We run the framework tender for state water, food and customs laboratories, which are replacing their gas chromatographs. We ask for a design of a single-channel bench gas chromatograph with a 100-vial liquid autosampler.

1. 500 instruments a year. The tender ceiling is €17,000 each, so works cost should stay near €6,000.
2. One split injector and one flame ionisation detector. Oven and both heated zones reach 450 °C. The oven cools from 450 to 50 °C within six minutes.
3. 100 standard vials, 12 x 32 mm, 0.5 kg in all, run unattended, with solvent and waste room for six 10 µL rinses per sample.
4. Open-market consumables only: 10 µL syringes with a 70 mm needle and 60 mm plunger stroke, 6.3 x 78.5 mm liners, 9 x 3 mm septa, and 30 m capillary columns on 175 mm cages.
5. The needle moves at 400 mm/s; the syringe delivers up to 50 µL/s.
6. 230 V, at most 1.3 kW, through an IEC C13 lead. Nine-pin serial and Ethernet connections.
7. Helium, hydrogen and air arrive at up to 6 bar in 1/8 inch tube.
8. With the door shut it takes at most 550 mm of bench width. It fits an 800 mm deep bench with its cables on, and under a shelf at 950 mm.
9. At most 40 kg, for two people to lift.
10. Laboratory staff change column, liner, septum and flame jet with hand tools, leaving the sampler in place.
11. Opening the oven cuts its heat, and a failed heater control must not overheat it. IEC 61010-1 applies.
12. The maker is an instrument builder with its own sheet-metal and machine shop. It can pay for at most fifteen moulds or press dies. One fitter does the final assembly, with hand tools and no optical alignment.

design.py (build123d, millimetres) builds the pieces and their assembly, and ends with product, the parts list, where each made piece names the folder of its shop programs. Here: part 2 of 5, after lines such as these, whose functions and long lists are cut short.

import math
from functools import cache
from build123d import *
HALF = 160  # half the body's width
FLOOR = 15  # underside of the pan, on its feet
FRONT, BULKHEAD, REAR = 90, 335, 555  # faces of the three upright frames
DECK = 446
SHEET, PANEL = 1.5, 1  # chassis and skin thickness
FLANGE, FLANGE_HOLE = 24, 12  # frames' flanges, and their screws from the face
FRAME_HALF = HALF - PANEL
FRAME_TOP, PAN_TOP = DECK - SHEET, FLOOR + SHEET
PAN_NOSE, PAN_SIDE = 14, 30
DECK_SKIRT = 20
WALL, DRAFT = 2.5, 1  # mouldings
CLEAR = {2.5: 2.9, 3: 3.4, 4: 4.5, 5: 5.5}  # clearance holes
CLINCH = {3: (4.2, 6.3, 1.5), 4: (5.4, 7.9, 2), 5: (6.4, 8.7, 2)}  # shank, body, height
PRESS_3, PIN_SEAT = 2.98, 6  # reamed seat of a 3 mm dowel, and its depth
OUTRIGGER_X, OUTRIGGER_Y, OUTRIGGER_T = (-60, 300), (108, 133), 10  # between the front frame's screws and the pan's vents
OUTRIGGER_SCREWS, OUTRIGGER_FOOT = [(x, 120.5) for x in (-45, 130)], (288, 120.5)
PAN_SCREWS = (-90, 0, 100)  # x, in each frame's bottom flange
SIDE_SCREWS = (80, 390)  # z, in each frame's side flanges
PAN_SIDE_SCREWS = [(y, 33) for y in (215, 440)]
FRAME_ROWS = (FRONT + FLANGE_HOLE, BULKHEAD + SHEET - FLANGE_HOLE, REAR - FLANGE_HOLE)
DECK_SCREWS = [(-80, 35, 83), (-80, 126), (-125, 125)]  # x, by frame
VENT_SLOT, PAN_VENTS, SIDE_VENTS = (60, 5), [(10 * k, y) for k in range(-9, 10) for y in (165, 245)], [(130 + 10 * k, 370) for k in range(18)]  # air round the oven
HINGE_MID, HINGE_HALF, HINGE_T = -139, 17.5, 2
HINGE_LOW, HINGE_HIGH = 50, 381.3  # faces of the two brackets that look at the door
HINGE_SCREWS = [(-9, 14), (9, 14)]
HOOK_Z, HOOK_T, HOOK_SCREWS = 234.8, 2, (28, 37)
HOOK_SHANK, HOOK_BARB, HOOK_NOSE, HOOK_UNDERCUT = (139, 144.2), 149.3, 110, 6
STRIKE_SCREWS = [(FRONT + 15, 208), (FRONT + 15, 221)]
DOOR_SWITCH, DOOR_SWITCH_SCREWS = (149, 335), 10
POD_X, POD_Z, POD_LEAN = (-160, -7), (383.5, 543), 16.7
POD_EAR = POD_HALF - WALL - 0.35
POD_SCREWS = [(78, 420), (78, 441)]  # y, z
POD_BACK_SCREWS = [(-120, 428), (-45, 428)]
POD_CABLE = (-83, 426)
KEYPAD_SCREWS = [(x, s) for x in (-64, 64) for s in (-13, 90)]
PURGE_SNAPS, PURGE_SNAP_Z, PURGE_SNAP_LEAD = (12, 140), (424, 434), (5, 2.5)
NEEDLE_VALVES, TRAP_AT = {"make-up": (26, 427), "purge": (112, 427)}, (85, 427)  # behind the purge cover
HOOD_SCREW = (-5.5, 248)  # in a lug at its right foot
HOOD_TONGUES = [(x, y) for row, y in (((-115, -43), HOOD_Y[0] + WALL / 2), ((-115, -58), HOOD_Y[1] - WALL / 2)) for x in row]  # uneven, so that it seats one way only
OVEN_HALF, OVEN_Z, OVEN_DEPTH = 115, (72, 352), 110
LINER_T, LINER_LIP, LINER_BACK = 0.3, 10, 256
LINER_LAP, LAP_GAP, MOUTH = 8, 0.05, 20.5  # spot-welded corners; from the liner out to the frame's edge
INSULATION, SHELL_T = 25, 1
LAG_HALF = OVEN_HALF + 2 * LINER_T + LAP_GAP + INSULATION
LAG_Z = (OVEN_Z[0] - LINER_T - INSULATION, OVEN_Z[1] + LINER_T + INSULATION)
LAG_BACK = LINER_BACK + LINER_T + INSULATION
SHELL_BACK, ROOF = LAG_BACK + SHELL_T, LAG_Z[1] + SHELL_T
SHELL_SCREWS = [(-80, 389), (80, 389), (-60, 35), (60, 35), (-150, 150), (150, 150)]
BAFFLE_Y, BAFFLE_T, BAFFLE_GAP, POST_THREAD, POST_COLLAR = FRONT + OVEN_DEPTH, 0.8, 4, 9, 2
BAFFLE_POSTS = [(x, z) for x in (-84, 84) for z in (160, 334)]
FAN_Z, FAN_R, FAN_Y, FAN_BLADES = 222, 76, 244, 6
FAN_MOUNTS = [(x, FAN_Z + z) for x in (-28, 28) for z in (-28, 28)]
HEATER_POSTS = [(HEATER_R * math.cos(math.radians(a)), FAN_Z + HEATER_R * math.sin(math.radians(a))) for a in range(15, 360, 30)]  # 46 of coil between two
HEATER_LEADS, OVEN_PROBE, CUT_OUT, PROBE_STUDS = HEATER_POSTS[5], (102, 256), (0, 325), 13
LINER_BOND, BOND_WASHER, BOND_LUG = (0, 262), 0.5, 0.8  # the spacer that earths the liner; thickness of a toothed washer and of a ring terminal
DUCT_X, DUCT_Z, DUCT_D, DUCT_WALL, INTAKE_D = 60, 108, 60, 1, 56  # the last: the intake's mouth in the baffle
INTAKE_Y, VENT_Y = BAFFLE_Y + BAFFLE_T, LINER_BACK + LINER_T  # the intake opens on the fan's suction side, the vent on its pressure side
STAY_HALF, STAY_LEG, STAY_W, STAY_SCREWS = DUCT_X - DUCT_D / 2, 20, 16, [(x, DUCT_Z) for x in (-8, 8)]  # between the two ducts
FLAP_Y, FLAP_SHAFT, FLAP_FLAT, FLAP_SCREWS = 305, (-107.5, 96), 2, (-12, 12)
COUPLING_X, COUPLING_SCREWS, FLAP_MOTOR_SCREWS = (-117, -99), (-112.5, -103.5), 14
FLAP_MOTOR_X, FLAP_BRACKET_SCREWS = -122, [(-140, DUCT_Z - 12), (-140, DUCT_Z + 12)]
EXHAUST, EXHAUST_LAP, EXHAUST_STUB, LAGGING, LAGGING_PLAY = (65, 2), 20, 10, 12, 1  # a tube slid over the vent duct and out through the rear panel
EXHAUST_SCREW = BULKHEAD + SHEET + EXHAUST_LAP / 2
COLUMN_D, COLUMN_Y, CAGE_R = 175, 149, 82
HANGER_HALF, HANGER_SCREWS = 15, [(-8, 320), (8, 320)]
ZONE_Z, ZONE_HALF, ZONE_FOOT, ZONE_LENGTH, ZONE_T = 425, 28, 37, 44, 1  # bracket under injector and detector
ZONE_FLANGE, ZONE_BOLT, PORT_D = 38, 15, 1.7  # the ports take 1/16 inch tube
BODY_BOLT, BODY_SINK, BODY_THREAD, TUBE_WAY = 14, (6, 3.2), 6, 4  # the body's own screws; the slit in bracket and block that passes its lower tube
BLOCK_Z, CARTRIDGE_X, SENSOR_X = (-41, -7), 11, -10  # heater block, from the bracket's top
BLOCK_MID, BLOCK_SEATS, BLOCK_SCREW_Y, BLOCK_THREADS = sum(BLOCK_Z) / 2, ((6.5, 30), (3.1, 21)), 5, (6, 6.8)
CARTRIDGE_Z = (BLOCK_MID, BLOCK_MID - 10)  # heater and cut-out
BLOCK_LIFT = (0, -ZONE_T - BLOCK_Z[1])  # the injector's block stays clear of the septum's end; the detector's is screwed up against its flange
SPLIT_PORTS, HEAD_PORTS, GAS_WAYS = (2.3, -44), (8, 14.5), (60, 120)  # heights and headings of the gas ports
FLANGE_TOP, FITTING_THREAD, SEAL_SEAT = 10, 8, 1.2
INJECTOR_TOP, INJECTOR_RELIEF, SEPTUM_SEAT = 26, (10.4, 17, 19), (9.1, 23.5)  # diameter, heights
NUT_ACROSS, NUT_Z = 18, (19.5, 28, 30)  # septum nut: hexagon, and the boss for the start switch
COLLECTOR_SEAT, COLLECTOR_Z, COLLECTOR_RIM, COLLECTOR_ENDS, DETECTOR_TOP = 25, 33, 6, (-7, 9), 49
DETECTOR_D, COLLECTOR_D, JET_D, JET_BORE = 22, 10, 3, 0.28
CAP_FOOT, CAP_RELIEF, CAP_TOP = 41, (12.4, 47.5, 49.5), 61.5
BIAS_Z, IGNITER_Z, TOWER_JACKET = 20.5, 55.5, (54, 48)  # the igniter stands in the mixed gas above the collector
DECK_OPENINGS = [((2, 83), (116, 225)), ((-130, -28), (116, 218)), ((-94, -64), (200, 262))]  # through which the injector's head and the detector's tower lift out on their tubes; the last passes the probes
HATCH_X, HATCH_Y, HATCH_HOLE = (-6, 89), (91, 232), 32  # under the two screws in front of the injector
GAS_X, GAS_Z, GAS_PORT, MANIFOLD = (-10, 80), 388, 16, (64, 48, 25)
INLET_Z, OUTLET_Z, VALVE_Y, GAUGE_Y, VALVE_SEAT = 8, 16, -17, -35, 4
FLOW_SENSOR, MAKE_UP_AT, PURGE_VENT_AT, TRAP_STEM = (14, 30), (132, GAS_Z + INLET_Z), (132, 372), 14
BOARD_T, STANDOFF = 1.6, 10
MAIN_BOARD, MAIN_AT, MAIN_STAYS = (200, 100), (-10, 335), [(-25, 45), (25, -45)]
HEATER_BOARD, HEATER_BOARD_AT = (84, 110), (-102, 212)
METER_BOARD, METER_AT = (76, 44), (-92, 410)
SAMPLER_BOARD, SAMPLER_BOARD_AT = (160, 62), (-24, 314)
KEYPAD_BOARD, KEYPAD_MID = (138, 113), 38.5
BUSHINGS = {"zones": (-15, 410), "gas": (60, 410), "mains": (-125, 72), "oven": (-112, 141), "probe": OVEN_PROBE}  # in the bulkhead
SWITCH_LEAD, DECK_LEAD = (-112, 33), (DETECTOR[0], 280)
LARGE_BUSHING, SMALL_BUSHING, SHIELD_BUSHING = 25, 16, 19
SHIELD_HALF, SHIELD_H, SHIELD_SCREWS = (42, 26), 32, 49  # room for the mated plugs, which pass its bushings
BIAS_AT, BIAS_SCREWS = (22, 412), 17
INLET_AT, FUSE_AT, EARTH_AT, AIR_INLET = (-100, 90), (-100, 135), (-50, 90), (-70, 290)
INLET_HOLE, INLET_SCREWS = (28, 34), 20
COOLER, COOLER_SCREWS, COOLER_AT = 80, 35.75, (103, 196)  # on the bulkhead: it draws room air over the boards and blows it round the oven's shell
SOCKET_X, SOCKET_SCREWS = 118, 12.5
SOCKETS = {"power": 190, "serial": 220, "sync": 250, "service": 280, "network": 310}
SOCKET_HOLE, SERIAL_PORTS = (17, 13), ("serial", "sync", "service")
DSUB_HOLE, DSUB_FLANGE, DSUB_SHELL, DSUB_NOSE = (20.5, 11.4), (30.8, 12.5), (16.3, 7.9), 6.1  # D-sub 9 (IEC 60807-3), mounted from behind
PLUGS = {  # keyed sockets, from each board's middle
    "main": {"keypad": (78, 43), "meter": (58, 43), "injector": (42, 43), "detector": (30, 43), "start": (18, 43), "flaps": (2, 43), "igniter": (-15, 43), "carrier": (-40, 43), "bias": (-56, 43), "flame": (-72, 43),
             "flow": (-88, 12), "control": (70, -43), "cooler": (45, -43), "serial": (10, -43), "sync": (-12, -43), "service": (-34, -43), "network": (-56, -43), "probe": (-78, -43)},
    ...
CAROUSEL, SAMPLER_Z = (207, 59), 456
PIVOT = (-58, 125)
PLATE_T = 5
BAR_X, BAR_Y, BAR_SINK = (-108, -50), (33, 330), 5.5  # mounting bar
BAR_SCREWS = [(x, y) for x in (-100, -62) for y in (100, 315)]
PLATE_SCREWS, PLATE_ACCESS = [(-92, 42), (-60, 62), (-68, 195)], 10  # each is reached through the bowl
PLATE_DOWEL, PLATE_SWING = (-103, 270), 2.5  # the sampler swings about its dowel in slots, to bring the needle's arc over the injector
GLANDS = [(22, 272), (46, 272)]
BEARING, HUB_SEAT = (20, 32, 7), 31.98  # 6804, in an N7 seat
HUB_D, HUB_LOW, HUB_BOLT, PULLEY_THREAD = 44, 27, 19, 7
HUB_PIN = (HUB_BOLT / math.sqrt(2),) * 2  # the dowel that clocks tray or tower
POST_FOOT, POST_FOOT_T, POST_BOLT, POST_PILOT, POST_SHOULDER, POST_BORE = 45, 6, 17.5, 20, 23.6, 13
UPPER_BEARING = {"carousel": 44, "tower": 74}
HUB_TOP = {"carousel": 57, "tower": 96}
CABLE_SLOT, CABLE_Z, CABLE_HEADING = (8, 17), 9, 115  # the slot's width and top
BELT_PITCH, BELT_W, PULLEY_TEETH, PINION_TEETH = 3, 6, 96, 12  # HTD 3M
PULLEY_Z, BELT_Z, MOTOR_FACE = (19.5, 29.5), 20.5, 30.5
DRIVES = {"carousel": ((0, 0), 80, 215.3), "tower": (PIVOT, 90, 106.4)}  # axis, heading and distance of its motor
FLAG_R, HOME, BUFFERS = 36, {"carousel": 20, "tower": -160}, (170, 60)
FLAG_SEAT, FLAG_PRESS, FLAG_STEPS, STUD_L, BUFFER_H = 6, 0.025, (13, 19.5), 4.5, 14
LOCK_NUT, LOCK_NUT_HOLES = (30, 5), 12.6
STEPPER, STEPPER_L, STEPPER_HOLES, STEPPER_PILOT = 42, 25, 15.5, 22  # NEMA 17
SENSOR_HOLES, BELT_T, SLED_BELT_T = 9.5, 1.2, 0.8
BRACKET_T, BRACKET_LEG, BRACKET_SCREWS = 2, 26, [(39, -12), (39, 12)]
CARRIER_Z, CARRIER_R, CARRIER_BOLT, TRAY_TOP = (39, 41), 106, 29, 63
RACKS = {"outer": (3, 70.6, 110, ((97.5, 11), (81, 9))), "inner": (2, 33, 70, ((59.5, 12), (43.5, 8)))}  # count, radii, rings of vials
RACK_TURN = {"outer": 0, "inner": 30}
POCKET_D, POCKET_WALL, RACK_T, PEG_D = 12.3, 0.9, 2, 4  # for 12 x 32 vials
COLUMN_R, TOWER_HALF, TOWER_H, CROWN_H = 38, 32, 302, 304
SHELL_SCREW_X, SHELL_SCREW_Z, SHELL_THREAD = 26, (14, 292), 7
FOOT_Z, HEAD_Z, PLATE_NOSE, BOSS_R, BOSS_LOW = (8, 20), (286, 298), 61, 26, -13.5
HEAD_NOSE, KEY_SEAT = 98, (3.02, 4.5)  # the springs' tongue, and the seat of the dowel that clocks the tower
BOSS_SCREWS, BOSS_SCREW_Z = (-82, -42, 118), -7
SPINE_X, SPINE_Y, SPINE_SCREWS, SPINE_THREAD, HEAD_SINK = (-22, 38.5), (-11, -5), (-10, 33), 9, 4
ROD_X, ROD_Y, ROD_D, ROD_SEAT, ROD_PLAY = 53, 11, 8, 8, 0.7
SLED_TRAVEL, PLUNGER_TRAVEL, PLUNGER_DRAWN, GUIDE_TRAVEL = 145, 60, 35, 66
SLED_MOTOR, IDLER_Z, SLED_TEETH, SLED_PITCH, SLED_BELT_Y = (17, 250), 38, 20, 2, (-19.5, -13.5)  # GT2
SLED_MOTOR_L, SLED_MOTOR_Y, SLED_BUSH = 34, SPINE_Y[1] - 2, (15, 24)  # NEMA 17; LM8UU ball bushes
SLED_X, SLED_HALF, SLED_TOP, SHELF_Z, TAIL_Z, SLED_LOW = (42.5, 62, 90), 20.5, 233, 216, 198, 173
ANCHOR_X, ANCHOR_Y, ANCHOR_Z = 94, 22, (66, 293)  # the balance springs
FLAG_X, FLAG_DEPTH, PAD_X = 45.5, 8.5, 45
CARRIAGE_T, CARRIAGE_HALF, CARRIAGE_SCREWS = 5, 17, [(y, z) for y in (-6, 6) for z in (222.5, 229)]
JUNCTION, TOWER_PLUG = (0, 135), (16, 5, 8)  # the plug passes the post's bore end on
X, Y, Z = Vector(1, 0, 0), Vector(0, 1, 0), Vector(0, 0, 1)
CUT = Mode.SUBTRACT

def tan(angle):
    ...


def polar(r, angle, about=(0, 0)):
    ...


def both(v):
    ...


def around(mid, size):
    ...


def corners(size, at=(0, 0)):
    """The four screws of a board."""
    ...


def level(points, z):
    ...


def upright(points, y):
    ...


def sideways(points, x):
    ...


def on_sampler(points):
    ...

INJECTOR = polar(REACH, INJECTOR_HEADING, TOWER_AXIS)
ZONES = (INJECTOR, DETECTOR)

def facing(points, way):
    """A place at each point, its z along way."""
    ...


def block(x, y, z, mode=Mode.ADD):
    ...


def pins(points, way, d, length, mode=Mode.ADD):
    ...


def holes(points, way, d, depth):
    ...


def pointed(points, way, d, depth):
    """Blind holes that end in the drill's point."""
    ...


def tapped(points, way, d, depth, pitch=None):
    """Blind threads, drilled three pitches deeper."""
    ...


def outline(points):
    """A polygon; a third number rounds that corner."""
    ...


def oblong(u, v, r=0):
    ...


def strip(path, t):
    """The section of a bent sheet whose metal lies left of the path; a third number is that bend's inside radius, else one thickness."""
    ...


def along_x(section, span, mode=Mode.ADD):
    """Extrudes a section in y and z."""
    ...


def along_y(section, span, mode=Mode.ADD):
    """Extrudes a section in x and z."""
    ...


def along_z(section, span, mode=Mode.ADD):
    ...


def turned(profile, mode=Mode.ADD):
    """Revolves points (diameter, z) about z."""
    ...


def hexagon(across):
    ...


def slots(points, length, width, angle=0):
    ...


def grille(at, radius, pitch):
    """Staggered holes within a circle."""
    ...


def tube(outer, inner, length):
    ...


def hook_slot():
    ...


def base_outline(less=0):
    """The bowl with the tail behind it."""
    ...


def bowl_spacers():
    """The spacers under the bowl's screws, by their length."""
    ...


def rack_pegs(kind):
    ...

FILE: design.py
def make_outrigger():
    """A bar under the pan that keeps a push on the bowl's edge from tipping the instrument."""
    low = FLOOR - OUTRIGGER_T
    with BuildPart() as part:
        along_z(oblong(OUTRIGGER_X, OUTRIGGER_Y, 8), (low, FLOOR))
        holes(level(OUTRIGGER_SCREWS, low), Z, CLEAR[5], OUTRIGGER_T)
        holes(level(OUTRIGGER_SCREWS, low), Z, 10, BAR_SINK)
    return part.part


def frame(face, way, deck_screws):
    """An upright sheet at y = face, with four flanges toward way and the holes for their nuts."""
    tip, row = face + way * FLANGE, face + way * FLANGE_HOLE
    with BuildPart() as part:
        along_z(strip([(-FRAME_HALF, tip), (-FRAME_HALF, face), (FRAME_HALF, face), (FRAME_HALF, tip)][::way], SHEET), (FLOOR + PAN_SIDE + 2, DECK - DECK_SKIRT - 1.5))
        along_x(strip([(tip, FRAME_TOP), (face, FRAME_TOP), (face, PAN_TOP), (tip, PAN_TOP)][::way], SHEET), both(FRAME_HALF - 4))
        holes([(-HALF, row, z) for z in SIDE_SCREWS], X, CLINCH[4][0], 2 * HALF)
        holes([(x, row, PAN_TOP) for x in PAN_SCREWS], Z, CLINCH[4][0], SHEET)
        holes([(x, row, FRAME_TOP) for x in deck_screws], -Z, CLINCH[4][0], SHEET)
    return part.part


def hinge_screws():
    return [(HINGE_MID + x, z) for x, up in HINGE_SCREWS for z in (HINGE_HIGH + up, HINGE_LOW - up)]


def door_switch_screws():
    return [(DOOR_SWITCH[0], DOOR_SWITCH[1] + z) for z in both(DOOR_SWITCH_SCREWS)]


def oven_mouth(more, r=0):
    return oblong(both(OVEN_HALF + more), (OVEN_Z[0] - more, OVEN_Z[1] + more), r)


def make_front_frame():
    through = (FRONT, FRONT + SHEET)
    with BuildPart() as part:
        add(frame(FRONT, 1, DECK_SCREWS[0]))
        along_y(oven_mouth(MOUTH, 4), through, CUT)
        along_y(slots([(x, z) for x in (35, 75, 115) for z in (404, 412)], 32, 4), through, CUT)
        along_y(hook_slot(), through, CUT)
        for x, out in zip(PURGE_SNAPS, (-1, 1)):
            along_y(oblong(sorted((x - out * 2.2, x + out * 1.05)), (PURGE_SNAP_Z[0] - 0.3, PURGE_SNAP_Z[1] + 0.3), 0.3), through, CUT)
        holes(upright(hinge_screws(), FRONT), Y, CLINCH[4][0], SHEET)
        holes(upright(SHELL_SCREWS + door_switch_screws(), FRONT), Y, CLEAR[3], SHEET)
        holes(upright([DOOR_SWITCH], FRONT), Y, 6, SHEET)
        holes(upright(POD_BACK_SCREWS, FRONT), Y, CLINCH[3][0], SHEET)
        holes(upright(NEEDLE_VALVES.values(), FRONT), Y, 8.4, SHEET)
        holes(upright([TRAP_AT], FRONT), Y, 12.5, SHEET)
        holes(upright([POD_CABLE, SWITCH_LEAD], FRONT), Y, SMALL_BUSHING, SHEET)
        holes(sideways(STRIKE_SCREWS, FRAME_HALF), -X, CLEAR[3], SHEET)
    return part.part


def shield_screws():
    return [(METER_AT[0] + x, METER_AT[1]) for x in both(SHIELD_SCREWS)]


def bias_screws():
    return [(BIAS_AT[0] + x, BIAS_AT[1]) for x in both(BIAS_SCREWS)]


def rear_standoffs():
    return corners(MAIN_BOARD, MAIN_AT) + [(MAIN_AT[0] - u, MAIN_AT[1] + v) for u, v in MAIN_STAYS] + corners(HEATER_BOARD, HEATER_BOARD_AT)


def make_bulkhead():
    with BuildPart() as part:
        add(frame(BULKHEAD + SHEET, -1, DECK_SCREWS[1]))
        holes([(-DUCT_X, BULKHEAD, DUCT_Z)], Y, DUCT_D - 4, SHEET)
        holes([(DUCT_X, BULKHEAD, DUCT_Z)], Y, DUCT_D + 0.4, SHEET)
        holes(upright([COOLER_AT], BULKHEAD), Y, COOLER - 4, SHEET)
        holes([(0, BULKHEAD, FAN_Z)], Y, 30, SHEET)
        holes(upright(FAN_MOUNTS + cooler_screws() + STAY_SCREWS, BULKHEAD), Y, CLEAR[4], SHEET)
        holes(upright(FLAP_BRACKET_SCREWS, BULKHEAD), Y, CLEAR[3], SHEET)
        holes(upright(rear_standoffs() + corners(METER_BOARD, METER_AT), BULKHEAD), Y, CLINCH[3][0], SHEET)
        holes(upright(shield_screws() + bias_screws(), BULKHEAD), Y, CLINCH[3][0], SHEET)
        holes(upright(BUSHINGS.values(), BULKHEAD), Y, LARGE_BUSHING, SHEET)
    return part.part


def gas_ports(z):
    return [(x + dx, GAS_Z + z) for x in GAS_X for dx in both(GAS_PORT)]


def manifold_screws():
    return [(x, GAS_Z + z) for x in GAS_X for z in (7, 18)]


def cooler_screws():
    return [(COOLER_AT[0] + x, COOLER_AT[1] + z) for x in both(COOLER_SCREWS) for z in both(COOLER_SCREWS)]


def socket_screws(*names):
    return [(SOCKET_X + x, SOCKETS[name]) for name in names for x in both(SOCKET_SCREWS)]


def inlet_screws():
    return [(INLET_AT[0] + x, INLET_AT[1]) for x in both(INLET_SCREWS)]


def d_shape(width, high, r=2.5):
    """A D-sub's outline, that wide over its upper corners, with sides at 10 degrees."""
    top = width / 2 + r * (1 / tan(40) - 1)
    return outline([(high * tan(10) - top, -high / 2, r), (top - high * tan(10), -high / 2, r), (top, high / 2, r), (-top, high / 2, r)])


def make_rear_panel():
    """All of it is."""
    through = (REAR - SHEET, REAR)
    with BuildPart() as part:
        add(frame(REAR, -1, DECK_SCREWS[2]))
        holes([(DUCT_X, REAR, DUCT_Z)], -Y, EXHAUST[0] + 1, SHEET)
        along_y(slots([(x, 170 + 9 * k) for x in (-100, -30) for k in range(7)], 60, 5), through, CUT)
        holes(upright(grille(AIR_INLET, 34, 8), REAR), -Y, 6, SHEET)
        along_y(oblong(around(INLET_AT[0], INLET_HOLE[0]), around(INLET_AT[1], INLET_HOLE[1]), 2), through, CUT)
        for name, z in SOCKETS.items():
            along_y(Pos(SOCKET_X, z) * (d_shape(*DSUB_HOLE) if name in SERIAL_PORTS else oblong(*(both(size / 2) for size in SOCKET_HOLE), 1)), through, CUT)
        holes(upright(socket_screws("power", "network"), REAR), -Y, CLEAR[3], SHEET)
        holes(upright(socket_screws(*SERIAL_PORTS), REAR), -Y, 3.1, SHEET)
        holes(upright(inlet_screws(), REAR), -Y, CLINCH[3][0], SHEET)
        holes(upright(manifold_screws(), REAR), -Y, CLEAR[4], SHEET)
        holes(upright(gas_ports(INLET_Z), REAR), -Y, 15, SHEET)
        holes(upright([MAKE_UP_AT, PURGE_VENT_AT], REAR), -Y, 8.4, SHEET)
        holes(upright([FUSE_AT], REAR), -Y, 12.5, SHEET)
        holes(upright([EARTH_AT], REAR), -Y, 4, SHEET)
    return part.part


def side_screws():
    return [(y, z) for y in FRAME_ROWS for z in SIDE_SCREWS] + PAN_SIDE_SCREWS


def make_side_panel():
    with BuildPart() as part:
        along_x(oblong((FRONT, REAR), (FLOOR, DECK - DECK_SKIRT - 0.5), 1), (0, PANEL))
        holes(sideways(side_screws(), 0), X, CLEAR[4], PANEL)
        holes(sideways(STRIKE_SCREWS, 0), X, 7, PANEL)
        along_x(slots(SIDE_VENTS, *VENT_SLOT, 90), (0, PANEL), CUT)
    return part.part


def deck_screws():
    return [(x, y) for row, y in zip(DECK_SCREWS, FRAME_ROWS) for x in row]


def make_deck():
    with BuildPart() as part:
        along_y(strip([(HALF, DECK - DECK_SKIRT), (HALF, DECK, 3), (-HALF, DECK, 3), (-HALF, DECK - DECK_SKIRT)], SHEET), (FRONT, REAR))
        holes(level(deck_screws(), DECK), -Z, CLEAR[4], SHEET)
        for opening in DECK_OPENINGS:
            along_z(oblong(*opening, 6), (FRAME_TOP, DECK), CUT)
        holes(level([DECK_LEAD], DECK), -Z, SMALL_BUSHING, SHEET)
        holes(level(on_sampler(BAR_SCREWS), DECK), -Z, CLINCH[5][0], SHEET)
        along_z(slots(HOOD_TONGUES, 12.4, 2.4), (FRAME_TOP, DECK), CUT)
        holes(level([HOOD_SCREW], DECK), -Z, CLINCH[3][0], SHEET)
    return part.part


def hatch_screws():
    return [(x, y) for x, y in deck_screws() if HATCH_X[0] < x < HATCH_X[1] and y < HATCH_Y[1]]


def make_injector_hatch():
    """Comes off with two screws, to change the liner."""
    with BuildPart() as part:
        along_z(oblong(HATCH_X, HATCH_Y, 3), (0, PANEL))
        holes(level(hatch_screws(), 0), Z, CLEAR[4], PANEL)
        holes([(*INJECTOR, 0)], Z, HATCH_HOLE, PANEL)
    return part.part


def make_pod_back():
    mid, half = sum(POD_X) / 2, POD_EAR
    with BuildPart() as part:
        along_z(strip([(mid + half, FRONT - 19), (mid + half, FRONT), (mid - half, FRONT), (mid - half, FRONT - 19)], SHEET), (POD_SCREWS[0][1] - 7, POD_SCREWS[1][1] + 7))
        along_y(oblong(around(mid, 2 * half - 8), (POD_SCREWS[0][1] - 13, POD_Z[1] - 4), 2), (FRONT - SHEET, FRONT))
        holes(sideways(POD_SCREWS, -HALF), X, CLINCH[3][0], 2 * HALF)
        holes(upright(POD_BACK_SCREWS, FRONT), -Y, CLEAR[3], SHEET)
        holes(upright([POD_CABLE], FRONT), -Y, SMALL_BUSHING + 6, SHEET)
    return part.part


def make_shield():
    """The electrometer's can; origin on the bulkhead."""
    x, y = SHIELD_HALF
    with BuildPart() as part:
        along_y(strip([(-x - 13, 0), (1 - x, 0), (1 - x, SHIELD_H - 1), (x - 1, SHIELD_H - 1), (x - 1, 0), (x + 13, 0)], PANEL), both(y - 2.5))
        along_x(strip([(y, 1), (y, SHIELD_H), (-y, SHIELD_H), (-y, 1)], PANEL), both(x - 2.5))
        holes([(s, 0, 0) for s in both(SHIELD_SCREWS)], Z, CLEAR[3], PANEL)
        holes(level(PLUGS["meter"].values(), SHIELD_H), -Z, SHIELD_BUSHING, PANEL)
    return part.part


def board(size, screws=None):
    with BuildPart() as part:
        along_z(oblong(both(size[0] / 2), both(size[1] / 2), 2), (0, BOARD_T))
        holes(level(screws or corners(size), 0), Z, 3.2, BOARD_T)
    return part.part


def make_main_board():
    return board(MAIN_BOARD, corners(MAIN_BOARD) + MAIN_STAYS)


def make_heater_board():
    return board(HEATER_BOARD)


def make_electrometer_board():
    return board(METER_BOARD)


def make_sampler_board():
    return board(SAMPLER_BOARD)


def make_keypad_board():
    return board(KEYPAD_BOARD, [(x, s - KEYPAD_MID) for x, s in KEYPAD_SCREWS])


# ---------------------------------------------------------------- oven
def oven_wall_holes(y, depth, duct):
    """What passes through the oven's rear wall."""
    holes([(x, y, DUCT_Z) for x in both(DUCT_X)], Y, duct, depth)
    holes([(0, y, FAN_Z)], Y, 12, depth)
    holes(upright([HEATER_LEADS], y), Y, 8.5, depth)
    holes(upright([OVEN_PROBE, CUT_OUT], y), Y, 4.5, depth)


def probe_studs():
    return [(x + dx, z) for x, z in (OVEN_PROBE, CUT_OUT) for dx in both(PROBE_STUDS)]


def zone_studs():
    return [(x + dx, y) for x, y in ZONES for dx in both(ZONE_FOOT)]


def make_oven_liner():
    """Roof and floor lap over the sides and are spot-welded shut; the lips lie in the mouth gasket and touch no other metal."""
    def section(low, high):
        return [(low - LINER_LIP - LINER_T, FRONT - LINER_T), (low, FRONT - LINER_T), (low, LINER_BACK), (high, LINER_BACK), (high, FRONT - LINER_T), (high + LINER_LIP + LINER_T, FRONT - LINER_T)]

    with BuildPart() as part:
        along_z(strip(section(-OVEN_HALF, OVEN_HALF), LINER_T), (OVEN_Z[0] + 0.7, OVEN_Z[1] - 0.7))
        along_x(strip([(y, z) for z, y in section(*OVEN_Z)][::-1], LINER_T), both(OVEN_HALF - 0.7))
        for z, inward in zip(OVEN_Z, (1, -1)):
            lap = [(OVEN_HALF + LINER_T + LAP_GAP, z + inward * LINER_LAP), (OVEN_HALF + LINER_T + LAP_GAP, z)]
            along_y(strip((lap + [(-x, u) for x, u in lap[::-1]])[::inward], LINER_T), (FRONT + 2, LINER_BACK - 1.5))
        oven_wall_holes(LINER_BACK, LINER_T, DUCT_D - 4)
        holes([(-DUCT_X, LINER_BACK, DUCT_Z)], Y, DUCT_D + 0.8, LINER_T)
        holes(upright(BAFFLE_POSTS, LINER_BACK), Y, 8.5, LINER_T)
        holes(upright([LINER_BOND], LINER_BACK), Y, CLEAR[4], LINER_T)
        holes(level(ZONES, OVEN_Z[1]), Z, 14, LINER_T)
    return part.part


def make_mouth_gasket():
    """Fills the frame's opening round the liner, with the lips bedded flush."""
    lip, face = LINER_T + LINER_LIP, FRONT - LINER_T
    with BuildPart() as part:
        along_y(oven_mouth(MOUTH, 4), (face, FRONT + SHEET))
        along_y(oven_mouth(2 * LINER_T), (face, FRONT + SHEET), CUT)
        block(both(OVEN_HALF + lip), (face, FRONT), OVEN_Z, CUT)
        block(both(OVEN_HALF), (face, FRONT), (OVEN_Z[0] - lip, OVEN_Z[1] + lip), CUT)
        along_y(hook_slot(), (face, FRONT + SHEET), CUT)
    return part.part


def make_oven_shell():
    x, low, high, lip = LAG_HALF + SHELL_T, LAG_Z[0] - SHELL_T, ROOF, FRONT + SHEET
    with BuildPart() as part:
        along_z(strip([(x, lip + 3), (x, SHELL_BACK), (-x, SHELL_BACK), (-x, lip + 3)], SHELL_T), (low + 2.5, high - 2.5))
        along_x(strip([(lip + 3, low), (SHELL_BACK, low), (SHELL_BACK, high), (lip + 3, high)], SHELL_T), both(x - 2.5))
        for side in (-1, 1):
            along_z(strip([(side * (x + 14), lip), (side * LAG_HALF, lip), (side * LAG_HALF, lip + 10)][::-side], SHELL_T), around(SHELL_SCREWS[-1][1], 60))
        along_x(strip([(lip + 10, LAG_Z[0]), (lip, LAG_Z[0]), (lip, low - 18)], SHELL_T), both(92))
        along_x(strip([(lip, high + 18), (lip, LAG_Z[1]), (lip + 10, LAG_Z[1])], SHELL_T), both(92))
        along_x(oblong((FRONT - 5, HOOK_NOSE + 3), (HOOK_Z - 4, HOOK_Z + 6), 2), (0, HALF), CUT)
        holes(upright(SHELL_SCREWS, lip), Y, CLINCH[3][0], SHELL_T)
        oven_wall_holes(LAG_BACK, SHELL_T, DUCT_D + 0.4)
        holes(upright([*BAFFLE_POSTS, LINER_BOND], LAG_BACK), Y, CLEAR[4], SHELL_T)
        holes(upright(probe_studs(), LAG_BACK), Y, 3, SHELL_T)
        holes(level(zone_studs(), ROOF), -Z, 3, SHELL_T)
        holes(level(ZONES, ROOF), -Z, 14, SHELL_T)
    return part.part


def make_rear_insulation():
    with BuildPart() as part:
        block(both(LAG_HALF), (LAG_BACK - INSULATION, LAG_BACK), LAG_Z)
        chamfer(part.faces().sort_by(Axis.Y)[-1].edges(), 1)
        oven_wall_holes(LAG_BACK - INSULATION, INSULATION, DUCT_D + 2)
        holes(upright([*BAFFLE_POSTS, LINER_BOND], LAG_BACK), -Y, 8.5, INSULATION)
    return part.part


def make_floor_insulation():
    with BuildPart() as part:
        block(both(LAG_HALF), (FRONT + SHEET, LAG_BACK - INSULATION), (0, INSULATION))
    return part.part


def make_roof_insulation():
    with BuildPart() as part:
        add(make_floor_insulation())
        holes(level(ZONES, 0), Z, 14, INSULATION)
    return part.part


def make_side_insulation():
    with BuildPart() as part:
        block((0, INSULATION), (FRONT + SHEET, LAG_BACK - INSULATION), (LAG_Z[0] + INSULATION, LAG_Z[1] - INSULATION))
        block((INSULATION - 10, INSULATION), (FRONT, HOOK_NOSE + 3), (HOOK_Z - 4, HOOK_Z + 6), CUT)
    return part.part


def make_baffle():
    """Air is drawn through the screen and comes back round the edges, whose loss of pressure drives the cooling air from intake to vent."""
    with BuildPart() as part:
        with BuildSketch(Plane.XZ):
            add(oblong(both(OVEN_HALF - BAFFLE_GAP), (OVEN_Z[0] + BAFFLE_GAP, OVEN_Z[1] - BAFFLE_GAP), 6))
            with Locations(*grille((0, FAN_Z), 68, 11)):
                Circle(4.25, mode=CUT)
        extrude(amount=-BAFFLE_T)
        holes(upright(BAFFLE_POSTS, 0), Y, CLEAR[4], BAFFLE_T)
        holes(upright(HEATER_POSTS + HANGER_SCREWS, 0), Y, CLEAR[3], BAFFLE_T)
        holes(upright([OVEN_PROBE], 0), Y, 6, BAFFLE_T)
        holes(upright([(-DUCT_X, DUCT_Z)], 0), Y, INTAKE_D, BAFFLE_T)
    return part.part


def make_baffle_post():
    """Ties the liner to the shell and carries the baffle; origin on the liner."""
    front, back = LINER_BACK - BAFFLE_Y - BAFFLE_T, LINER_BACK - LAG_BACK
    with BuildPart() as part:
        turned([(0, back), (7.2, back), (8, back + 0.4), (8, 0), (12, 0), (12, POST_COLLAR), (8, POST_COLLAR), (8, front - 0.4), (7.2, front), (0, front)])
        tapped([(0, 0, front)], -Z, 4, POST_THREAD)
        tapped([(0, 0, back)], Z, 4, POST_THREAD)
    return part.part


def make_impeller():
    """Radial blades folded from one disc; its D-hole keys it to the shaft."""
    with BuildPart() as arm:
        along_x(strip([(-16, 0), (9, 0), (9, 20)], PANEL), (40, FAN_R))
        block((0, 41), (-16, 6), (0, PANEL))
    with BuildPart() as part:
        pins([(0, 0, 0)], Z, 56, PANEL)
        with PolarLocations(0, FAN_BLADES):
            add(arm.part)
        with BuildSketch():
            Circle(3.1)
            add(oblong((2.3, 4), both(4)), mode=CUT)
        extrude(amount=PANEL, mode=CUT)
    return part.part


def make_hanger():
    """Origin on the baffle's face."""
    top, reach = FAN_Z + math.sqrt(CAGE_R**2 - HANGER_HALF**2), COLUMN_Y - BAFFLE_Y - 12
    with BuildPart() as part:
        along_x(strip([(reach, top + 5), (reach, top - PANEL), (0, top - PANEL), (0, HANGER_SCREWS[0][1] + 6)], PANEL), both(HANGER_HALF))
        holes(upright(HANGER_SCREWS, 0), -Y, CLEAR[3], PANEL)
    return part.part


def duct(mouth, end):
    """A tube between those two y; origin on the flap's axis."""
    with BuildPart() as part:
        pins([(0, mouth - FLAP_Y, 0)], Y, DUCT_D, end - mouth)
        holes([(0, mouth - FLAP_Y, 0)], Y, DUCT_D - 2 * DUCT_WALL, end - mouth)
        holes([(-DUCT_D, 0, 0)], X, 6.2, 2 * DUCT_D)
    return part.part


def make_intake_duct():
    return duct(INTAKE_Y, BULKHEAD)


def make_vent_duct():
    """Runs on through the bulkhead as the exhaust duct's spigot."""
    with BuildPart() as part:
        add(duct(VENT_Y, BULKHEAD + SHEET + EXHAUST_LAP))
        holes([(0, EXHAUST_SCREW - FLAP_Y, 0)], X, 3.3, DUCT_D)
    return part.part


def make_duct_stay():
    """Its legs are welded to the two ducts, and its web is screwed to the bulkhead: it holds and earths them."""
    tip = BULKHEAD - STAY_LEG
    with BuildPart() as part:
        along_z(strip([(STAY_HALF, tip), (STAY_HALF, BULKHEAD), (-STAY_HALF, BULKHEAD), (-STAY_HALF, tip)], PANEL), around(DUCT_Z, STAY_W))
        holes(upright(STAY_SCREWS, BULKHEAD), -Y, CLINCH[4][0], PANEL)
    return part.part


def make_flap():
    with BuildPart() as part:
        pins([(0, 0, 0)], Z, DUCT_D - 2 * DUCT_WALL - 1, PANEL)
        holes([(x, 0, 0) for x in FLAP_SCREWS], Z, CLEAR[3], PANEL)
    return part.part


def flap_screws():
    return [x + dx for x in both(DUCT_X) for dx in FLAP_SCREWS]


def make_flap_shaft():
    with BuildPart() as part:
        pins([(FLAP_SHAFT[0], 0, 0)], X, 6, FLAP_SHAFT[1] - FLAP_SHAFT[0])
        for span in [around(x, DUCT_D - 2.6) for x in both(DUCT_X)] + [(FLAP_SHAFT[0], COUPLING_X[1])]:
            block(span, (FLAP_FLAT, 4), both(4), CUT)
        holes([(x, FLAP_FLAT, 0) for x in flap_screws()], -Y, 3, 6)
    return part.part


def make_flap_coupling():
    length = COUPLING_X[1] - COUPLING_X[0]
    with BuildPart() as part:
        turned([(6.02, 0), (13.2, 0), (14, 0.4), (14, length - 0.4), (13.2, length), (6.02, length)])
        holes([(0, 0, x - COUPLING_X[0]) for x in COUPLING_SCREWS], Y, 3, 8)
    return part.part


def make_flap_bracket():
    x = FLAP_MOTOR_X + SHEET
    with BuildPart() as part:
        along_z(strip([(x, FLAP_Y - 18), (x, BULKHEAD), (x - 27, BULKHEAD)], SHEET), around(DUCT_Z, 42))
        holes([(x, FLAP_Y, DUCT_Z)], -X, 12.3, SHEET)
        holes([(x, FLAP_Y, DUCT_Z + z) for z in both(FLAP_MOTOR_SCREWS)], -X, CLEAR[3], SHEET)
        holes(upright(FLAP_BRACKET_SCREWS, BULKHEAD), -Y, CLINCH[3][0], SHEET)
    return part.part


def exhaust_sleeve(outer, inner, end, screw):
    """From the bulkhead back to y = end, with a hole for the duct's screw; origin on the axis."""
    start = BULKHEAD + SHEET
    with BuildPart() as part:
        pins([(0, start, 0)], Y, outer, end - start)
        holes([(0, start, 0)], Y, inner, end - start)
        holes([(0, EXHAUST_SCREW, 0)], X, screw, outer)
    return part.part


def make_exhaust_duct():
    """A closed tube that leads the oven's hot air through the electronics bay and out."""
    d, wall = EXHAUST
    return exhaust_sleeve(d, d - 2 * wall, REAR + EXHAUST_STUB, CLEAR[4])


def make_duct_lagging():
    return exhaust_sleeve(EXHAUST[0] + 2 * (LAGGING_PLAY + LAGGING), EXHAUST[0] + 2 * LAGGING_PLAY, REAR - SHEET, 12)


# ---------------------------------------------------------------- gas path; origins on the axis, at the zone bracket's top
def zone_bolts(z):
    return [(0, y, z) for y in both(ZONE_BOLT)]


def body_bolts(z):
    return [(x, 0, z) for x in both(BODY_BOLT)]


def make_zone_bracket():
    low = ROOF - ZONE_Z
    side = [(-ZONE_FOOT - 6, low), (ZONE_T - ZONE_HALF, low), (ZONE_T - ZONE_HALF, -ZONE_T)]
    with BuildPart() as part:
        along_y(strip(side + [(-x, z) for x, z in side[::-1]], ZONE_T), both(ZONE_LENGTH / 2))
        holes([(0, 0, 0)], -Z, 12.3, ZONE_T)
        block(both(TUBE_WAY / 2), (0, ZONE_LENGTH), (-ZONE_T, 0), CUT)
        holes(body_bolts(0), -Z, CLINCH[3][0], ZONE_T)
        holes([(x, 0, low) for x in both(ZONE_FOOT)], Z, CLEAR[3], ZONE_T)
    return part.part

def make_zone_body():
    """Holds the injector's liner or the detector's flame tip; its two ports are the split vents, or the ways in for make-up gas and hydrogen."""
    with BuildPart() as part:
        turned([(8, -76), (11.2, -76), (11.97, -75.5), (11.97, 0), (ZONE_FLANGE, 0), (ZONE_FLANGE, 6), (10, 6), (10, 6 - SEAL_SEAT), (7, 6 - SEAL_SEAT), (7, FITTING_THREAD - 76), (8, FITTING_THREAD - 76)])
        holes(zone_bolts(0), Z, 3, 6)
        holes(body_bolts(0), Z, CLEAR[3], 6)
        holes(body_bolts(6), -Z, *BODY_SINK)
        holes([(0, 0, SPLIT_PORTS[0])], Vector(*polar(1, GAS_WAYS[0])), PORT_D, ZONE_FLANGE / 2)
        holes([(0, 0, SPLIT_PORTS[1])], Y, PORT_D, 6)
    return part.part


def make_zone_jacket():
    """A cup on the oven's roof round the heater block, with ways for its leads and the lower tube."""
    low, lowest = ROOF - ZONE_Z, CARTRIDGE_Z[1] - 4
    with BuildPart() as part:
        block(both(ZONE_HALF - 2), both(30), (low, -2.5))
        block((-17.3, 19.3), both(18.3), (BLOCK_Z[0] - 0.5, 0), CUT)
        block((SENSOR_X - 3, CARTRIDGE_X + 4), (0, 20.5), (lowest, 0), CUT)
        for x, width, z in ((CARTRIDGE_X, 5, lowest), (SENSOR_X, 3, BLOCK_MID - 2)):
            block(around(x, width), (0, 30), (z, BLOCK_MID + BLOCK_LIFT[1] + 4), CUT)
        block(both(1), (0, 30), (low, 0), CUT)
        holes([(0, 0, low)], Z, 14, -low)
    return part.part


def make_tower_jacket():
    """A sleeve over the detector's flange and tower, slit from below for its tubes and probes."""
    across, high = TOWER_JACKET
    with BuildPart() as part:
        turned([(ZONE_FLANGE + 0.6, 0), (across, 0), (across, high), (22.6, high), (22.6, FLANGE_TOP + 3.5), (ZONE_FLANGE + 0.6, FLANGE_TOP + 3.5)])
        for angle, width, z in ((GAS_WAYS[0], 2, SPLIT_PORTS[0] + 1), (GAS_WAYS[1], 2, HEAD_PORTS[1] + 1), (90, 8.6, COLLECTOR_Z + 4.5)):
            along_z(Rot(0, 0, angle) * oblong((0, across), both(width / 2)), (0, z), CUT)
    return part.part


def make_heater_block():
    """Seats for heater, cut-out and sensor; its slit lets it slide up the stem past the brazed tube."""
    with BuildPart() as part:
        along_z(oblong((-17, 19), both(18), 2), BLOCK_Z)
        holes([(0, 0, BLOCK_Z[0])], Z, 12, 40)
        block(both(TUBE_WAY / 2), (0, 18), BLOCK_Z, CUT)
        tapped(body_bolts(BLOCK_Z[1]), -Z, 3, BODY_THREAD)
        pointed([(CARTRIDGE_X, 18, z) for z in CARTRIDGE_Z], -Y, *BLOCK_SEATS[0])
        pointed([(SENSOR_X, 18, BLOCK_MID)], -Y, *BLOCK_SEATS[1])
        holes([(0, 0, BLOCK_MID)], -Y, 4, 18)
        tapped([(19, BLOCK_SCREW_Y, z) for z in CARTRIDGE_Z], -X, 3, BLOCK_THREADS[0])
        tapped([(-17, BLOCK_SCREW_Y, BLOCK_MID)], X, 3, BLOCK_THREADS[1])
    return part.part


def make_injector_head():
    """Squeezes the liner's graphite seal and seats the 9 mm septum; carrier enters low, the septum purge leaves high."""
    neck, shoulder, thread = INJECTOR_RELIEF
    with BuildPart() as part:
        turned([(7, 6), (ZONE_FLANGE, 6), (ZONE_FLANGE, FLANGE_TOP), (16, FLANGE_TOP), (16, shoulder), (neck, shoulder), (neck, thread), (12, thread), (12, 23.2), (10.7, 23.85), (10.7, INJECTOR_TOP),
                (SEPTUM_SEAT[0], INJECTOR_TOP), SEPTUM_SEAT, (2, SEPTUM_SEAT[1]), (2, FLANGE_TOP), (7, FLANGE_TOP)])
        holes(zone_bolts(6), Z, CLEAR[3], 4)
        holes([(0, 0, HEAD_PORTS[0])], Vector(*polar(1, GAS_WAYS[1])), PORT_D, ZONE_FLANGE / 2)
        holes([(0, 0, HEAD_PORTS[1])], Vector(*polar(1, GAS_WAYS[0])), PORT_D, 8)
    return part.part


def make_septum_nut():
    """Takes an 18 mm spanner."""
    low, shoulder, top = NUT_Z
    with BuildPart() as part:
        along_z(hexagon(NUT_ACROSS), (low, top))
        turned([(12, low), (20, low), (21, low + 0.5), (21, shoulder - 0.5), (20, shoulder), (10, shoulder), (10, top), (1.5, top), (1.5, INJECTOR_TOP), (11, INJECTOR_TOP), (11, INJECTOR_TOP - 2), (12, INJECTOR_TOP - 2)],
               Mode.INTERSECT)
    return part.part


def make_detector_tower():
    """Its shoulder keeps the flame tip in; air enters beside the tip, under bias probe and collector."""
    with BuildPart() as part:
        turned([(7, 6), (ZONE_FLANGE, 6), (ZONE_FLANGE, FLANGE_TOP), (DETECTOR_D, FLANGE_TOP), (DETECTOR_D, DETECTOR_TOP - 0.5), (DETECTOR_D - 1, DETECTOR_TOP), (14, DETECTOR_TOP), (14, CAP_FOOT), (13, CAP_FOOT),
                (13, COLLECTOR_SEAT), (5, COLLECTOR_SEAT), (5, FLANGE_TOP), (7, FLANGE_TOP)])
        holes(zone_bolts(6), Z, CLEAR[3], 4)
        holes([(0, 0, HEAD_PORTS[1])], Vector(*polar(1, GAS_WAYS[1])), PORT_D, 11)
        holes([(0, 0, z) for z in (BIAS_Z, COLLECTOR_Z)], Y, 5, DETECTOR_D / 2)
    return part.part


def make_collector():
    """Origin in the middle of its rim."""
    (low, high), (mouth, top) = both(COLLECTOR_RIM / 2), COLLECTOR_ENDS
    with BuildPart() as part:
        turned([(5, mouth), (6.4, mouth), (6.4, low), (COLLECTOR_D, low), (COLLECTOR_D, high), (6.4, high), (6.4, top), (5, top)])
    return part.part


def make_insulator():
    return tube(12.9, 6.5, COLLECTOR_Z - COLLECTOR_RIM / 2 - COLLECTOR_SEAT)


def make_detector_cap():
    """A hollow screw that presses insulators and collector down, carries the igniter and vents the flame."""
    neck, thread, head = CAP_RELIEF
    with BuildPart() as part:
        turned([(8, CAP_FOOT), (12.7, CAP_FOOT), (12.7, CAP_FOOT + 1), (14, CAP_FOOT + 1.65), (14, thread), (neck, thread), (neck, head), (20, head), (20, CAP_TOP - 0.5), (19, CAP_TOP), (8, CAP_TOP)])
        holes([(0, 0, IGNITER_Z)], X, 5, 10)
    return part.part


def make_manifold():
    """Two channels, each from its inlet into a valve's nose, out of its side and past a pressure sensor to its outlet (the split vent flows the other way); origin on the rear panel."""
    width, depth, high = MANIFOLD
    ports = both(GAS_PORT)
    with BuildPart() as part:
        along_z(oblong(both(width / 2), (-depth, 0), 2), (0, high))
        tapped([(x, 0, INLET_Z) for x in ports], -Y, 8, 7, 1)
        pointed([(x, 0, INLET_Z) for x in ports], -Y, 2.5, -VALVE_Y)
        tapped([(x, VALVE_Y, high) for x in ports], -Z, 10, 8, 1)
        pointed([(x, VALVE_Y, high) for x in ports], -Z, VALVE_SEAT, high - INLET_Z)
        tapped([(x, -depth, OUTLET_Z) for x in ports], Y, 5, 5)
        pointed([(x, -depth, OUTLET_Z) for x in ports], Y, 2.5, depth + VALVE_Y - 1)
        tapped([(x, GAUGE_Y, high) for x in ports], -Z, 5, 4.5)
        pointed([(x, GAUGE_Y, high) for x in ports], -Z, 2.5, high - OUTLET_Z)
        tapped([(0, 0, z - GAS_Z) for _, z in manifold_screws()[:2]], -Y, 4, 8)
    return part.part


# ---------------------------------------------------------------- sampler base
def drive_place(joint):
    """On the base plate under that joint's motor, x pointing away from the joint."""
    axis, heading, distance = DRIVES[joint]
    return Pos(*polar(distance, heading, axis), PLATE_T) * Rot(0, 0, heading)


def home_place(joint):
    return Pos(*polar(FLAG_R, HOME[joint], DRIVES[joint][0]), PLATE_T) * Rot(0, 0, HOME[joint])


def placed(place, points):
    return [tuple((place * Pos(*p)).position) for p in points]


def post_screws():
    return [polar(POST_BOLT, CABLE_HEADING + a, axis) for axis, _, _ in DRIVES.values() for a in (60, 180, 300)]


def bracket_screws():
    return [p[:2] for joint in DRIVES for p in placed(drive_place(joint), BRACKET_SCREWS)]


def home_screws():
    return [p[:2] for joint in DRIVES for p in placed(home_place(joint), [(x, 0) for x in both(SENSOR_HOLES)])]


def buffers():
    return [polar(FLAG_R, a, PIVOT) for a in BUFFERS]


def make_mounting_bar():
    high = SAMPLER_Z - DECK
    with BuildPart() as part:
        along_z(oblong(BAR_X, BAR_Y, 6), (-high, 0))
        holes(level(BAR_SCREWS, 0), -Z, CLEAR[5], high)
        holes(level(BAR_SCREWS, 0), -Z, 10, BAR_SINK)
        holes(level(PLATE_SCREWS, 0), -Z, 5, high)
        holes([(*PLATE_DOWEL, 0)], -Z, PRESS_3, high)
        holes([(DECK_SCREWS[1][1] - CAROUSEL[0], FRAME_ROWS[1] - CAROUSEL[1], 0)], -Z, 10, high)
    return part.part


def plate_threads():
    return {5: buffers(), 4: post_screws() + bracket_screws() + sum(bowl_spacers().values(), []), 3: home_screws() + corners(SAMPLER_BOARD, SAMPLER_BOARD_AT)}


def make_base_plate():
    with BuildPart() as part:
        along_z(base_outline(WALL + 0.5), (0, PLATE_T))
        holes(level([axis for axis, _, _ in DRIVES.values()], 0), Z, POST_PILOT, PLATE_T)
        for d, points in plate_threads().items():
            holes(level(points, 0), Z, d, PLATE_T)
        for x, y in PLATE_SCREWS:
            across = math.degrees(math.atan2(y - PLATE_DOWEL[1], x - PLATE_DOWEL[0])) + 90
            along_z(slots([(x, y)], CLEAR[5] + 2 * PLATE_SWING, CLEAR[5], across), (0, PLATE_T), CUT)
        holes([(*PLATE_DOWEL, 0)], Z, 3.02, PLATE_T)
        holes(level(GLANDS, 0), Z, 12, PLATE_T)
    return part.part


def foot_screws():
    return [polar(POST_BOLT, a) for a in (60, 180, 300)]


def post_relief(joint):
    """The thread's relief lies under the upper bearing's edge."""
    return around(UPPER_BEARING[joint] + BEARING[2] - 1, 1.6)


def post(joint):
    """A hollow axle with a piloted foot, two bearing seats and an M20 x 1 thread for the lock nut; the tower's cable is laid into a slot in its foot."""
    seat, top, foot, (low, high) = BEARING[0], UPPER_BEARING[joint] + BEARING[2], PLATE_T + POST_FOOT_T, post_relief(joint)
    with BuildPart() as part:
        turned([(POST_BORE, PLATE_T - 3), (POST_PILOT - 0.8, PLATE_T - 3), (POST_PILOT - 0.03, PLATE_T - 2.6), (POST_PILOT - 0.03, PLATE_T), (POST_FOOT, PLATE_T), (POST_FOOT, foot), (POST_SHOULDER, foot),
                (POST_SHOULDER, HUB_LOW), (seat, HUB_LOW), (seat, low), (seat - 1.5, low), (seat - 1.5, high), (seat, high), (seat, top + 4.4), (seat - 1.2, top + 5), (POST_BORE, top + 5)])
        holes(level(foot_screws(), PLATE_T), Z, CLEAR[4], POST_FOOT_T)
        if joint == "tower":
            block((0, POST_FOOT), both(CABLE_SLOT[0] / 2), (0, CABLE_SLOT[1]), CUT)
    return part.part


def make_carousel_post():
    return post("carousel")


def make_tower_post():
    return post("tower")


def pulley_screws():
    return [polar(HUB_BOLT, 90 * k) for k in range(4)]


def hub(joint):
    seat, top, upper = HUB_SEAT, HUB_TOP[joint], UPPER_BEARING[joint]
    with BuildPart() as part:
        turned([(seat, HUB_LOW + 0.3), (seat + 0.6, HUB_LOW), (HUB_D - 0.8, HUB_LOW), (HUB_D, HUB_LOW + 0.4), (HUB_D, top - 0.5), (HUB_D - 1, top), (seat + 0.6, top), (seat, top - 0.3),
                (seat, upper), (seat - 3, upper), (seat - 3, HUB_LOW + BEARING[2]), (seat, HUB_LOW + BEARING[2])])
        tapped(level(pulley_screws(), HUB_LOW), Z, 3, PULLEY_THREAD)
        if joint == "tower":
            for a in BOSS_SCREWS:
                holes([(0, 0, top + BOSS_SCREW_Z)], Vector(*polar(1, a)), 4, HUB_D)
        pointed([(*HUB_PIN, top)], -Z, PRESS_3, PIN_SEAT)
    return part.part


def make_carousel_hub():
    return hub("carousel")


def make_tower_hub():
    return hub("tower")


def tip_radius(teeth, pitch):
    """Of a toothed pulley: the belt's cords lie an eighth of a pitch further out."""
    return teeth * pitch / (2 * math.pi) - pitch * 0.127


def groove_radius(teeth, pitch):
    return tip_radius(teeth, pitch) - pitch * 0.09


def toothed(teeth, pitch):
    with BuildSketch(mode=Mode.PRIVATE) as sketch:
        Circle(tip_radius(teeth, pitch))
        with PolarLocations(groove_radius(teeth, pitch), teeth):
            Circle(pitch / 3, mode=CUT)
    return sketch.sketch


def pulley_windows():
    return [polar(33, 30 + 60 * k) for k in range(6)]


def make_pulley():
    """HTD 3M; it centres on the hub and retains the lower bearing."""
    with BuildPart() as part:
        along_z(toothed(PULLEY_TEETH, BELT_PITCH), PULLEY_Z)
        holes([(0, 0, HUB_LOW)], Z, HUB_D + 0.05, 5)
        holes([(0, 0, PULLEY_Z[0])], Z, BEARING[1] - 3, 10)
        holes(level(pulley_screws(), PULLEY_Z[0]), Z, CLEAR[3], 10)
        holes(level(pulley_windows(), PULLEY_Z[0]), Z, 12, 10)
        holes([(FLAG_R, 0, PULLEY_Z[0])], Z, FLAG_SEAT, 10)
    return part.part


def make_flag_pin():
    """Its tip cuts the home switch's beam, and its thick step meets the tower's buffers; origin on the pulley's top."""
    (step, tip), seat = FLAG_STEPS, PULLEY_Z[1] - PULLEY_Z[0]
    with BuildPart() as part:
        turned([(0, -tip), (2.4, -tip), (3, 0.3 - tip), (3, -step), (FLAG_SEAT - 0.8, -step), (FLAG_SEAT - 0.2, 0.3 - step), (FLAG_SEAT - 0.2, -seat), (FLAG_SEAT + FLAG_PRESS, 0.6 - seat), (FLAG_SEAT + FLAG_PRESS, 0), (0, 0)])
    return part.part


def make_lock_nut():
    """Sets the bearings' preload, by a pin spanner from above; M20 x 1."""
    across, high = LOCK_NUT
    with BuildPart() as part:
        turned([(BEARING[0], 0), (POST_SHOULDER, 0), (POST_SHOULDER, 0.5), (across, 0.5), (across, high - 0.4), (across - 0.8, high), (BEARING[0], high)])
        holes([(x, 0, high) for x in both(LOCK_NUT_HOLES)], -Z, 2.5, high)
    return part.part


def stepper_holes(half=STEPPER_HOLES, at=(0, 0)):
    return [(at[0] + x, at[1] + y) for x in both(half) for y in both(half)]


def make_motor_bracket():
    """Its slots tension the belt; origin on the base plate, on the motor's axis."""
    under = MOTOR_FACE - PLATE_T - BRACKET_T
    with BuildPart() as part:
        along_y(strip([(-22, under), (BRACKET_LEG, under), (BRACKET_LEG, 0), (48, 0)], BRACKET_T), both(20))
        holes([(0, 0, under)], Z, STEPPER_PILOT + 0.3, BRACKET_T)
        holes(level(stepper_holes(), under), Z, CLEAR[3], BRACKET_T)
        along_z(slots(BRACKET_SCREWS, 7.5, CLEAR[4]), (0, BRACKET_T), CUT)
    return part.part


def rack_places(kind):
    return [Pos(0, 0, CARRIER_Z[1]) * Rot(0, 0, RACK_TURN[kind] + 360 * k / RACKS[kind][0]) for k in range(RACKS[kind][0])]


def carrier_screws():
    return [polar(CARRIER_BOLT, a) for a in (0, 120, 240)]


def make_carrier():
    t = CARRIER_Z[1] - CARRIER_Z[0]
    with BuildPart() as part:
        pins([(0, 0, 0)], Z, 2 * CARRIER_R, t)
        holes([(0, 0, 0)], Z, HUB_D + 6.6, t)
        holes(level(carrier_screws(), 0), Z, 3.2, t)
        holes([(*p[:2], 0) for kind in RACKS for at in rack_places(kind) for p in placed(at, rack_pegs(kind))], Z, PEG_D, t)
    return part.part


# ---------------------------------------------------------------- tower frame and sled
def tower_plate(tongue=False):
    """The outline that foot and head share; the shells bear on its flats."""
    half, r = TOWER_HALF - WALL, COLUMN_R - WALL - 1.5
    side = [(0, half), (PLATE_NOSE, half, 4)] + ([(PLATE_NOSE, CARRIAGE_HALF, 6.5), (HEAD_NOSE, CARRIAGE_HALF, 1)] if tongue else [])
    with BuildSketch(mode=Mode.PRIVATE) as sketch:
        Circle(r)
        add(outline([(x, -y, *more) for x, y, *more in side] + side[::-1]))
        fillet([v for v in sketch.vertices() if abs(v.X - math.sqrt(r * r - half * half)) < 0.1], 6.5)
    return sketch.sketch


def spine_screws():
    return [(x, sum(SPINE_Y) / 2) for x in SPINE_SCREWS]


def rods():
    return [(ROD_X, y) for y in both(ROD_Y)]


def shell_threads(z):
    for side in (-1, 1):
        tapped([(SHELL_SCREW_X, side * (TOWER_HALF - WALL), z)], -side * Y, 3, SHELL_THREAD)


def anchors(z, y=CARRIAGE_HALF):
    """A place on each side for a balance spring's pin, its z pointing out."""
    return [at for side in (-1, 1) for at in facing([(ANCHOR_X, side * y, z)], side * Y)]


def anchor_seats(z):
    for side in (-1, 1):
        pointed([(ANCHOR_X, side * CARRIAGE_HALF, z)], -side * Y, PRESS_3, PIN_SEAT)


def make_tower_foot():
    with BuildPart() as part:
        along_z(tower_plate(), FOOT_Z)
        with BuildSketch(Plane.XY.offset(BOSS_LOW)):
            Circle(BOSS_R)
            for a in BOSS_SCREWS:
                add(Rot(0, 0, a) * oblong((BOSS_R - 0.5, BOSS_R + 1), both(8)), mode=CUT)
        extrude(amount=FOOT_Z[0] - BOSS_LOW)
        holes([(0, 0, 0)], -Z, HUB_D + 0.05, -BOSS_LOW)
        holes([(0, 0, 0)], Z, POST_BORE, FOOT_Z[1])
        pointed([(*HUB_PIN, 0)], Z, *KEY_SEAT)
        holes(level(spine_screws(), 0), Z, CLEAR[3], FOOT_Z[1])
        holes(level(spine_screws()[:1], 0), Z, 6, FOOT_Z[0])
        holes(level(rods(), FOOT_Z[1]), -Z, ROD_D, ROD_SEAT)
        for a in BOSS_SCREWS:
            holes([(0, 0, BOSS_SCREW_Z)], Vector(*polar(1, a)), CLEAR[4], BOSS_R)
        shell_threads(SHELL_SCREW_Z[0])
    return part.part


def make_tower_head():
    with BuildPart() as part:
        along_z(tower_plate(tongue=True), HEAD_Z)
        along_z(oblong((-22, 22), (2, 22), 6.5), HEAD_Z, CUT)
        holes(level(spine_screws(), HEAD_Z[0]), Z, CLEAR[3], 12)
        holes(level(spine_screws(), HEAD_Z[1]), -Z, 6, HEAD_SINK)
        holes(level(rods(), HEAD_Z[0]), Z, ROD_D, ROD_SEAT + ROD_PLAY)
        tapped([(FLAG_X, y, HEAD_Z[0]) for y in both(SENSOR_HOLES)], Z, 3, 5)
        anchor_seats(ANCHOR_Z[1])
        shell_threads(SHELL_SCREW_Z[1])
    return part.part


def sled_stops():
    """Faces of the spine's two lugs, each under a 3 mm pad."""
    return SLED_LOW - SLED_TRAVEL - 3, SLED_TOP + 3


def junction_screws():
    return [(JUNCTION[0] + x, JUNCTION[1]) for x in both(15)]


def make_spine():
    (back, front), (low, high), lug = SPINE_X, sled_stops(), PAD_X + 3.3
    with BuildPart() as part:
        along_y(outline([(back, FOOT_Z[1]), (lug, FOOT_Z[1]), (lug, low), (front, low, 3.2), (front, high, 3.2), (lug, high), (lug, high + 10), (front, high + 10, 3.2), (front, HEAD_Z[0]), (back, HEAD_Z[0])]), SPINE_Y)
        for span in ((55, 120), (150, 215)):
            along_y(oblong((back + 12, front - 12), span, 8), SPINE_Y, CUT)
        (seat_low, seat_top), seat_back = around(SLED_MOTOR[1], STEPPER + 4), SLED_MOTOR[0] - STEPPER / 2 - 0.5
        along_y(outline([(seat_back, seat_low, 3.2), (front + 1, seat_low), (front + 1, seat_top), (seat_back, seat_top, 3.2)]), (SLED_MOTOR_Y, SPINE_Y[1]), CUT)
        along_y(slots([SLED_MOTOR], STEPPER_PILOT + 3.2, STEPPER_PILOT + 0.2, 90), SPINE_Y, CUT)
        along_y(slots(stepper_holes(at=SLED_MOTOR), CLEAR[3] + 3, CLEAR[3], 90), SPINE_Y, CUT)
        holes([(SLED_MOTOR[0], SPINE_Y[0], IDLER_Z)], Y, 4, 6)
        holes(upright(junction_screws(), SPINE_Y[0]), Y, 3, 6)
        tapped(level(spine_screws(), FOOT_Z[1]), Z, 3, SPINE_THREAD)
        tapped(level(spine_screws(), HEAD_Z[0]), -Z, 3, SPINE_THREAD)
    return part.part


def sled_belt_x():
    """Inner and outer face of the belt's front strand."""
    inner = SLED_MOTOR[0] + tip_radius(SLED_TEETH, SLED_PITCH)
    return inner, inner + SLED_BELT_T
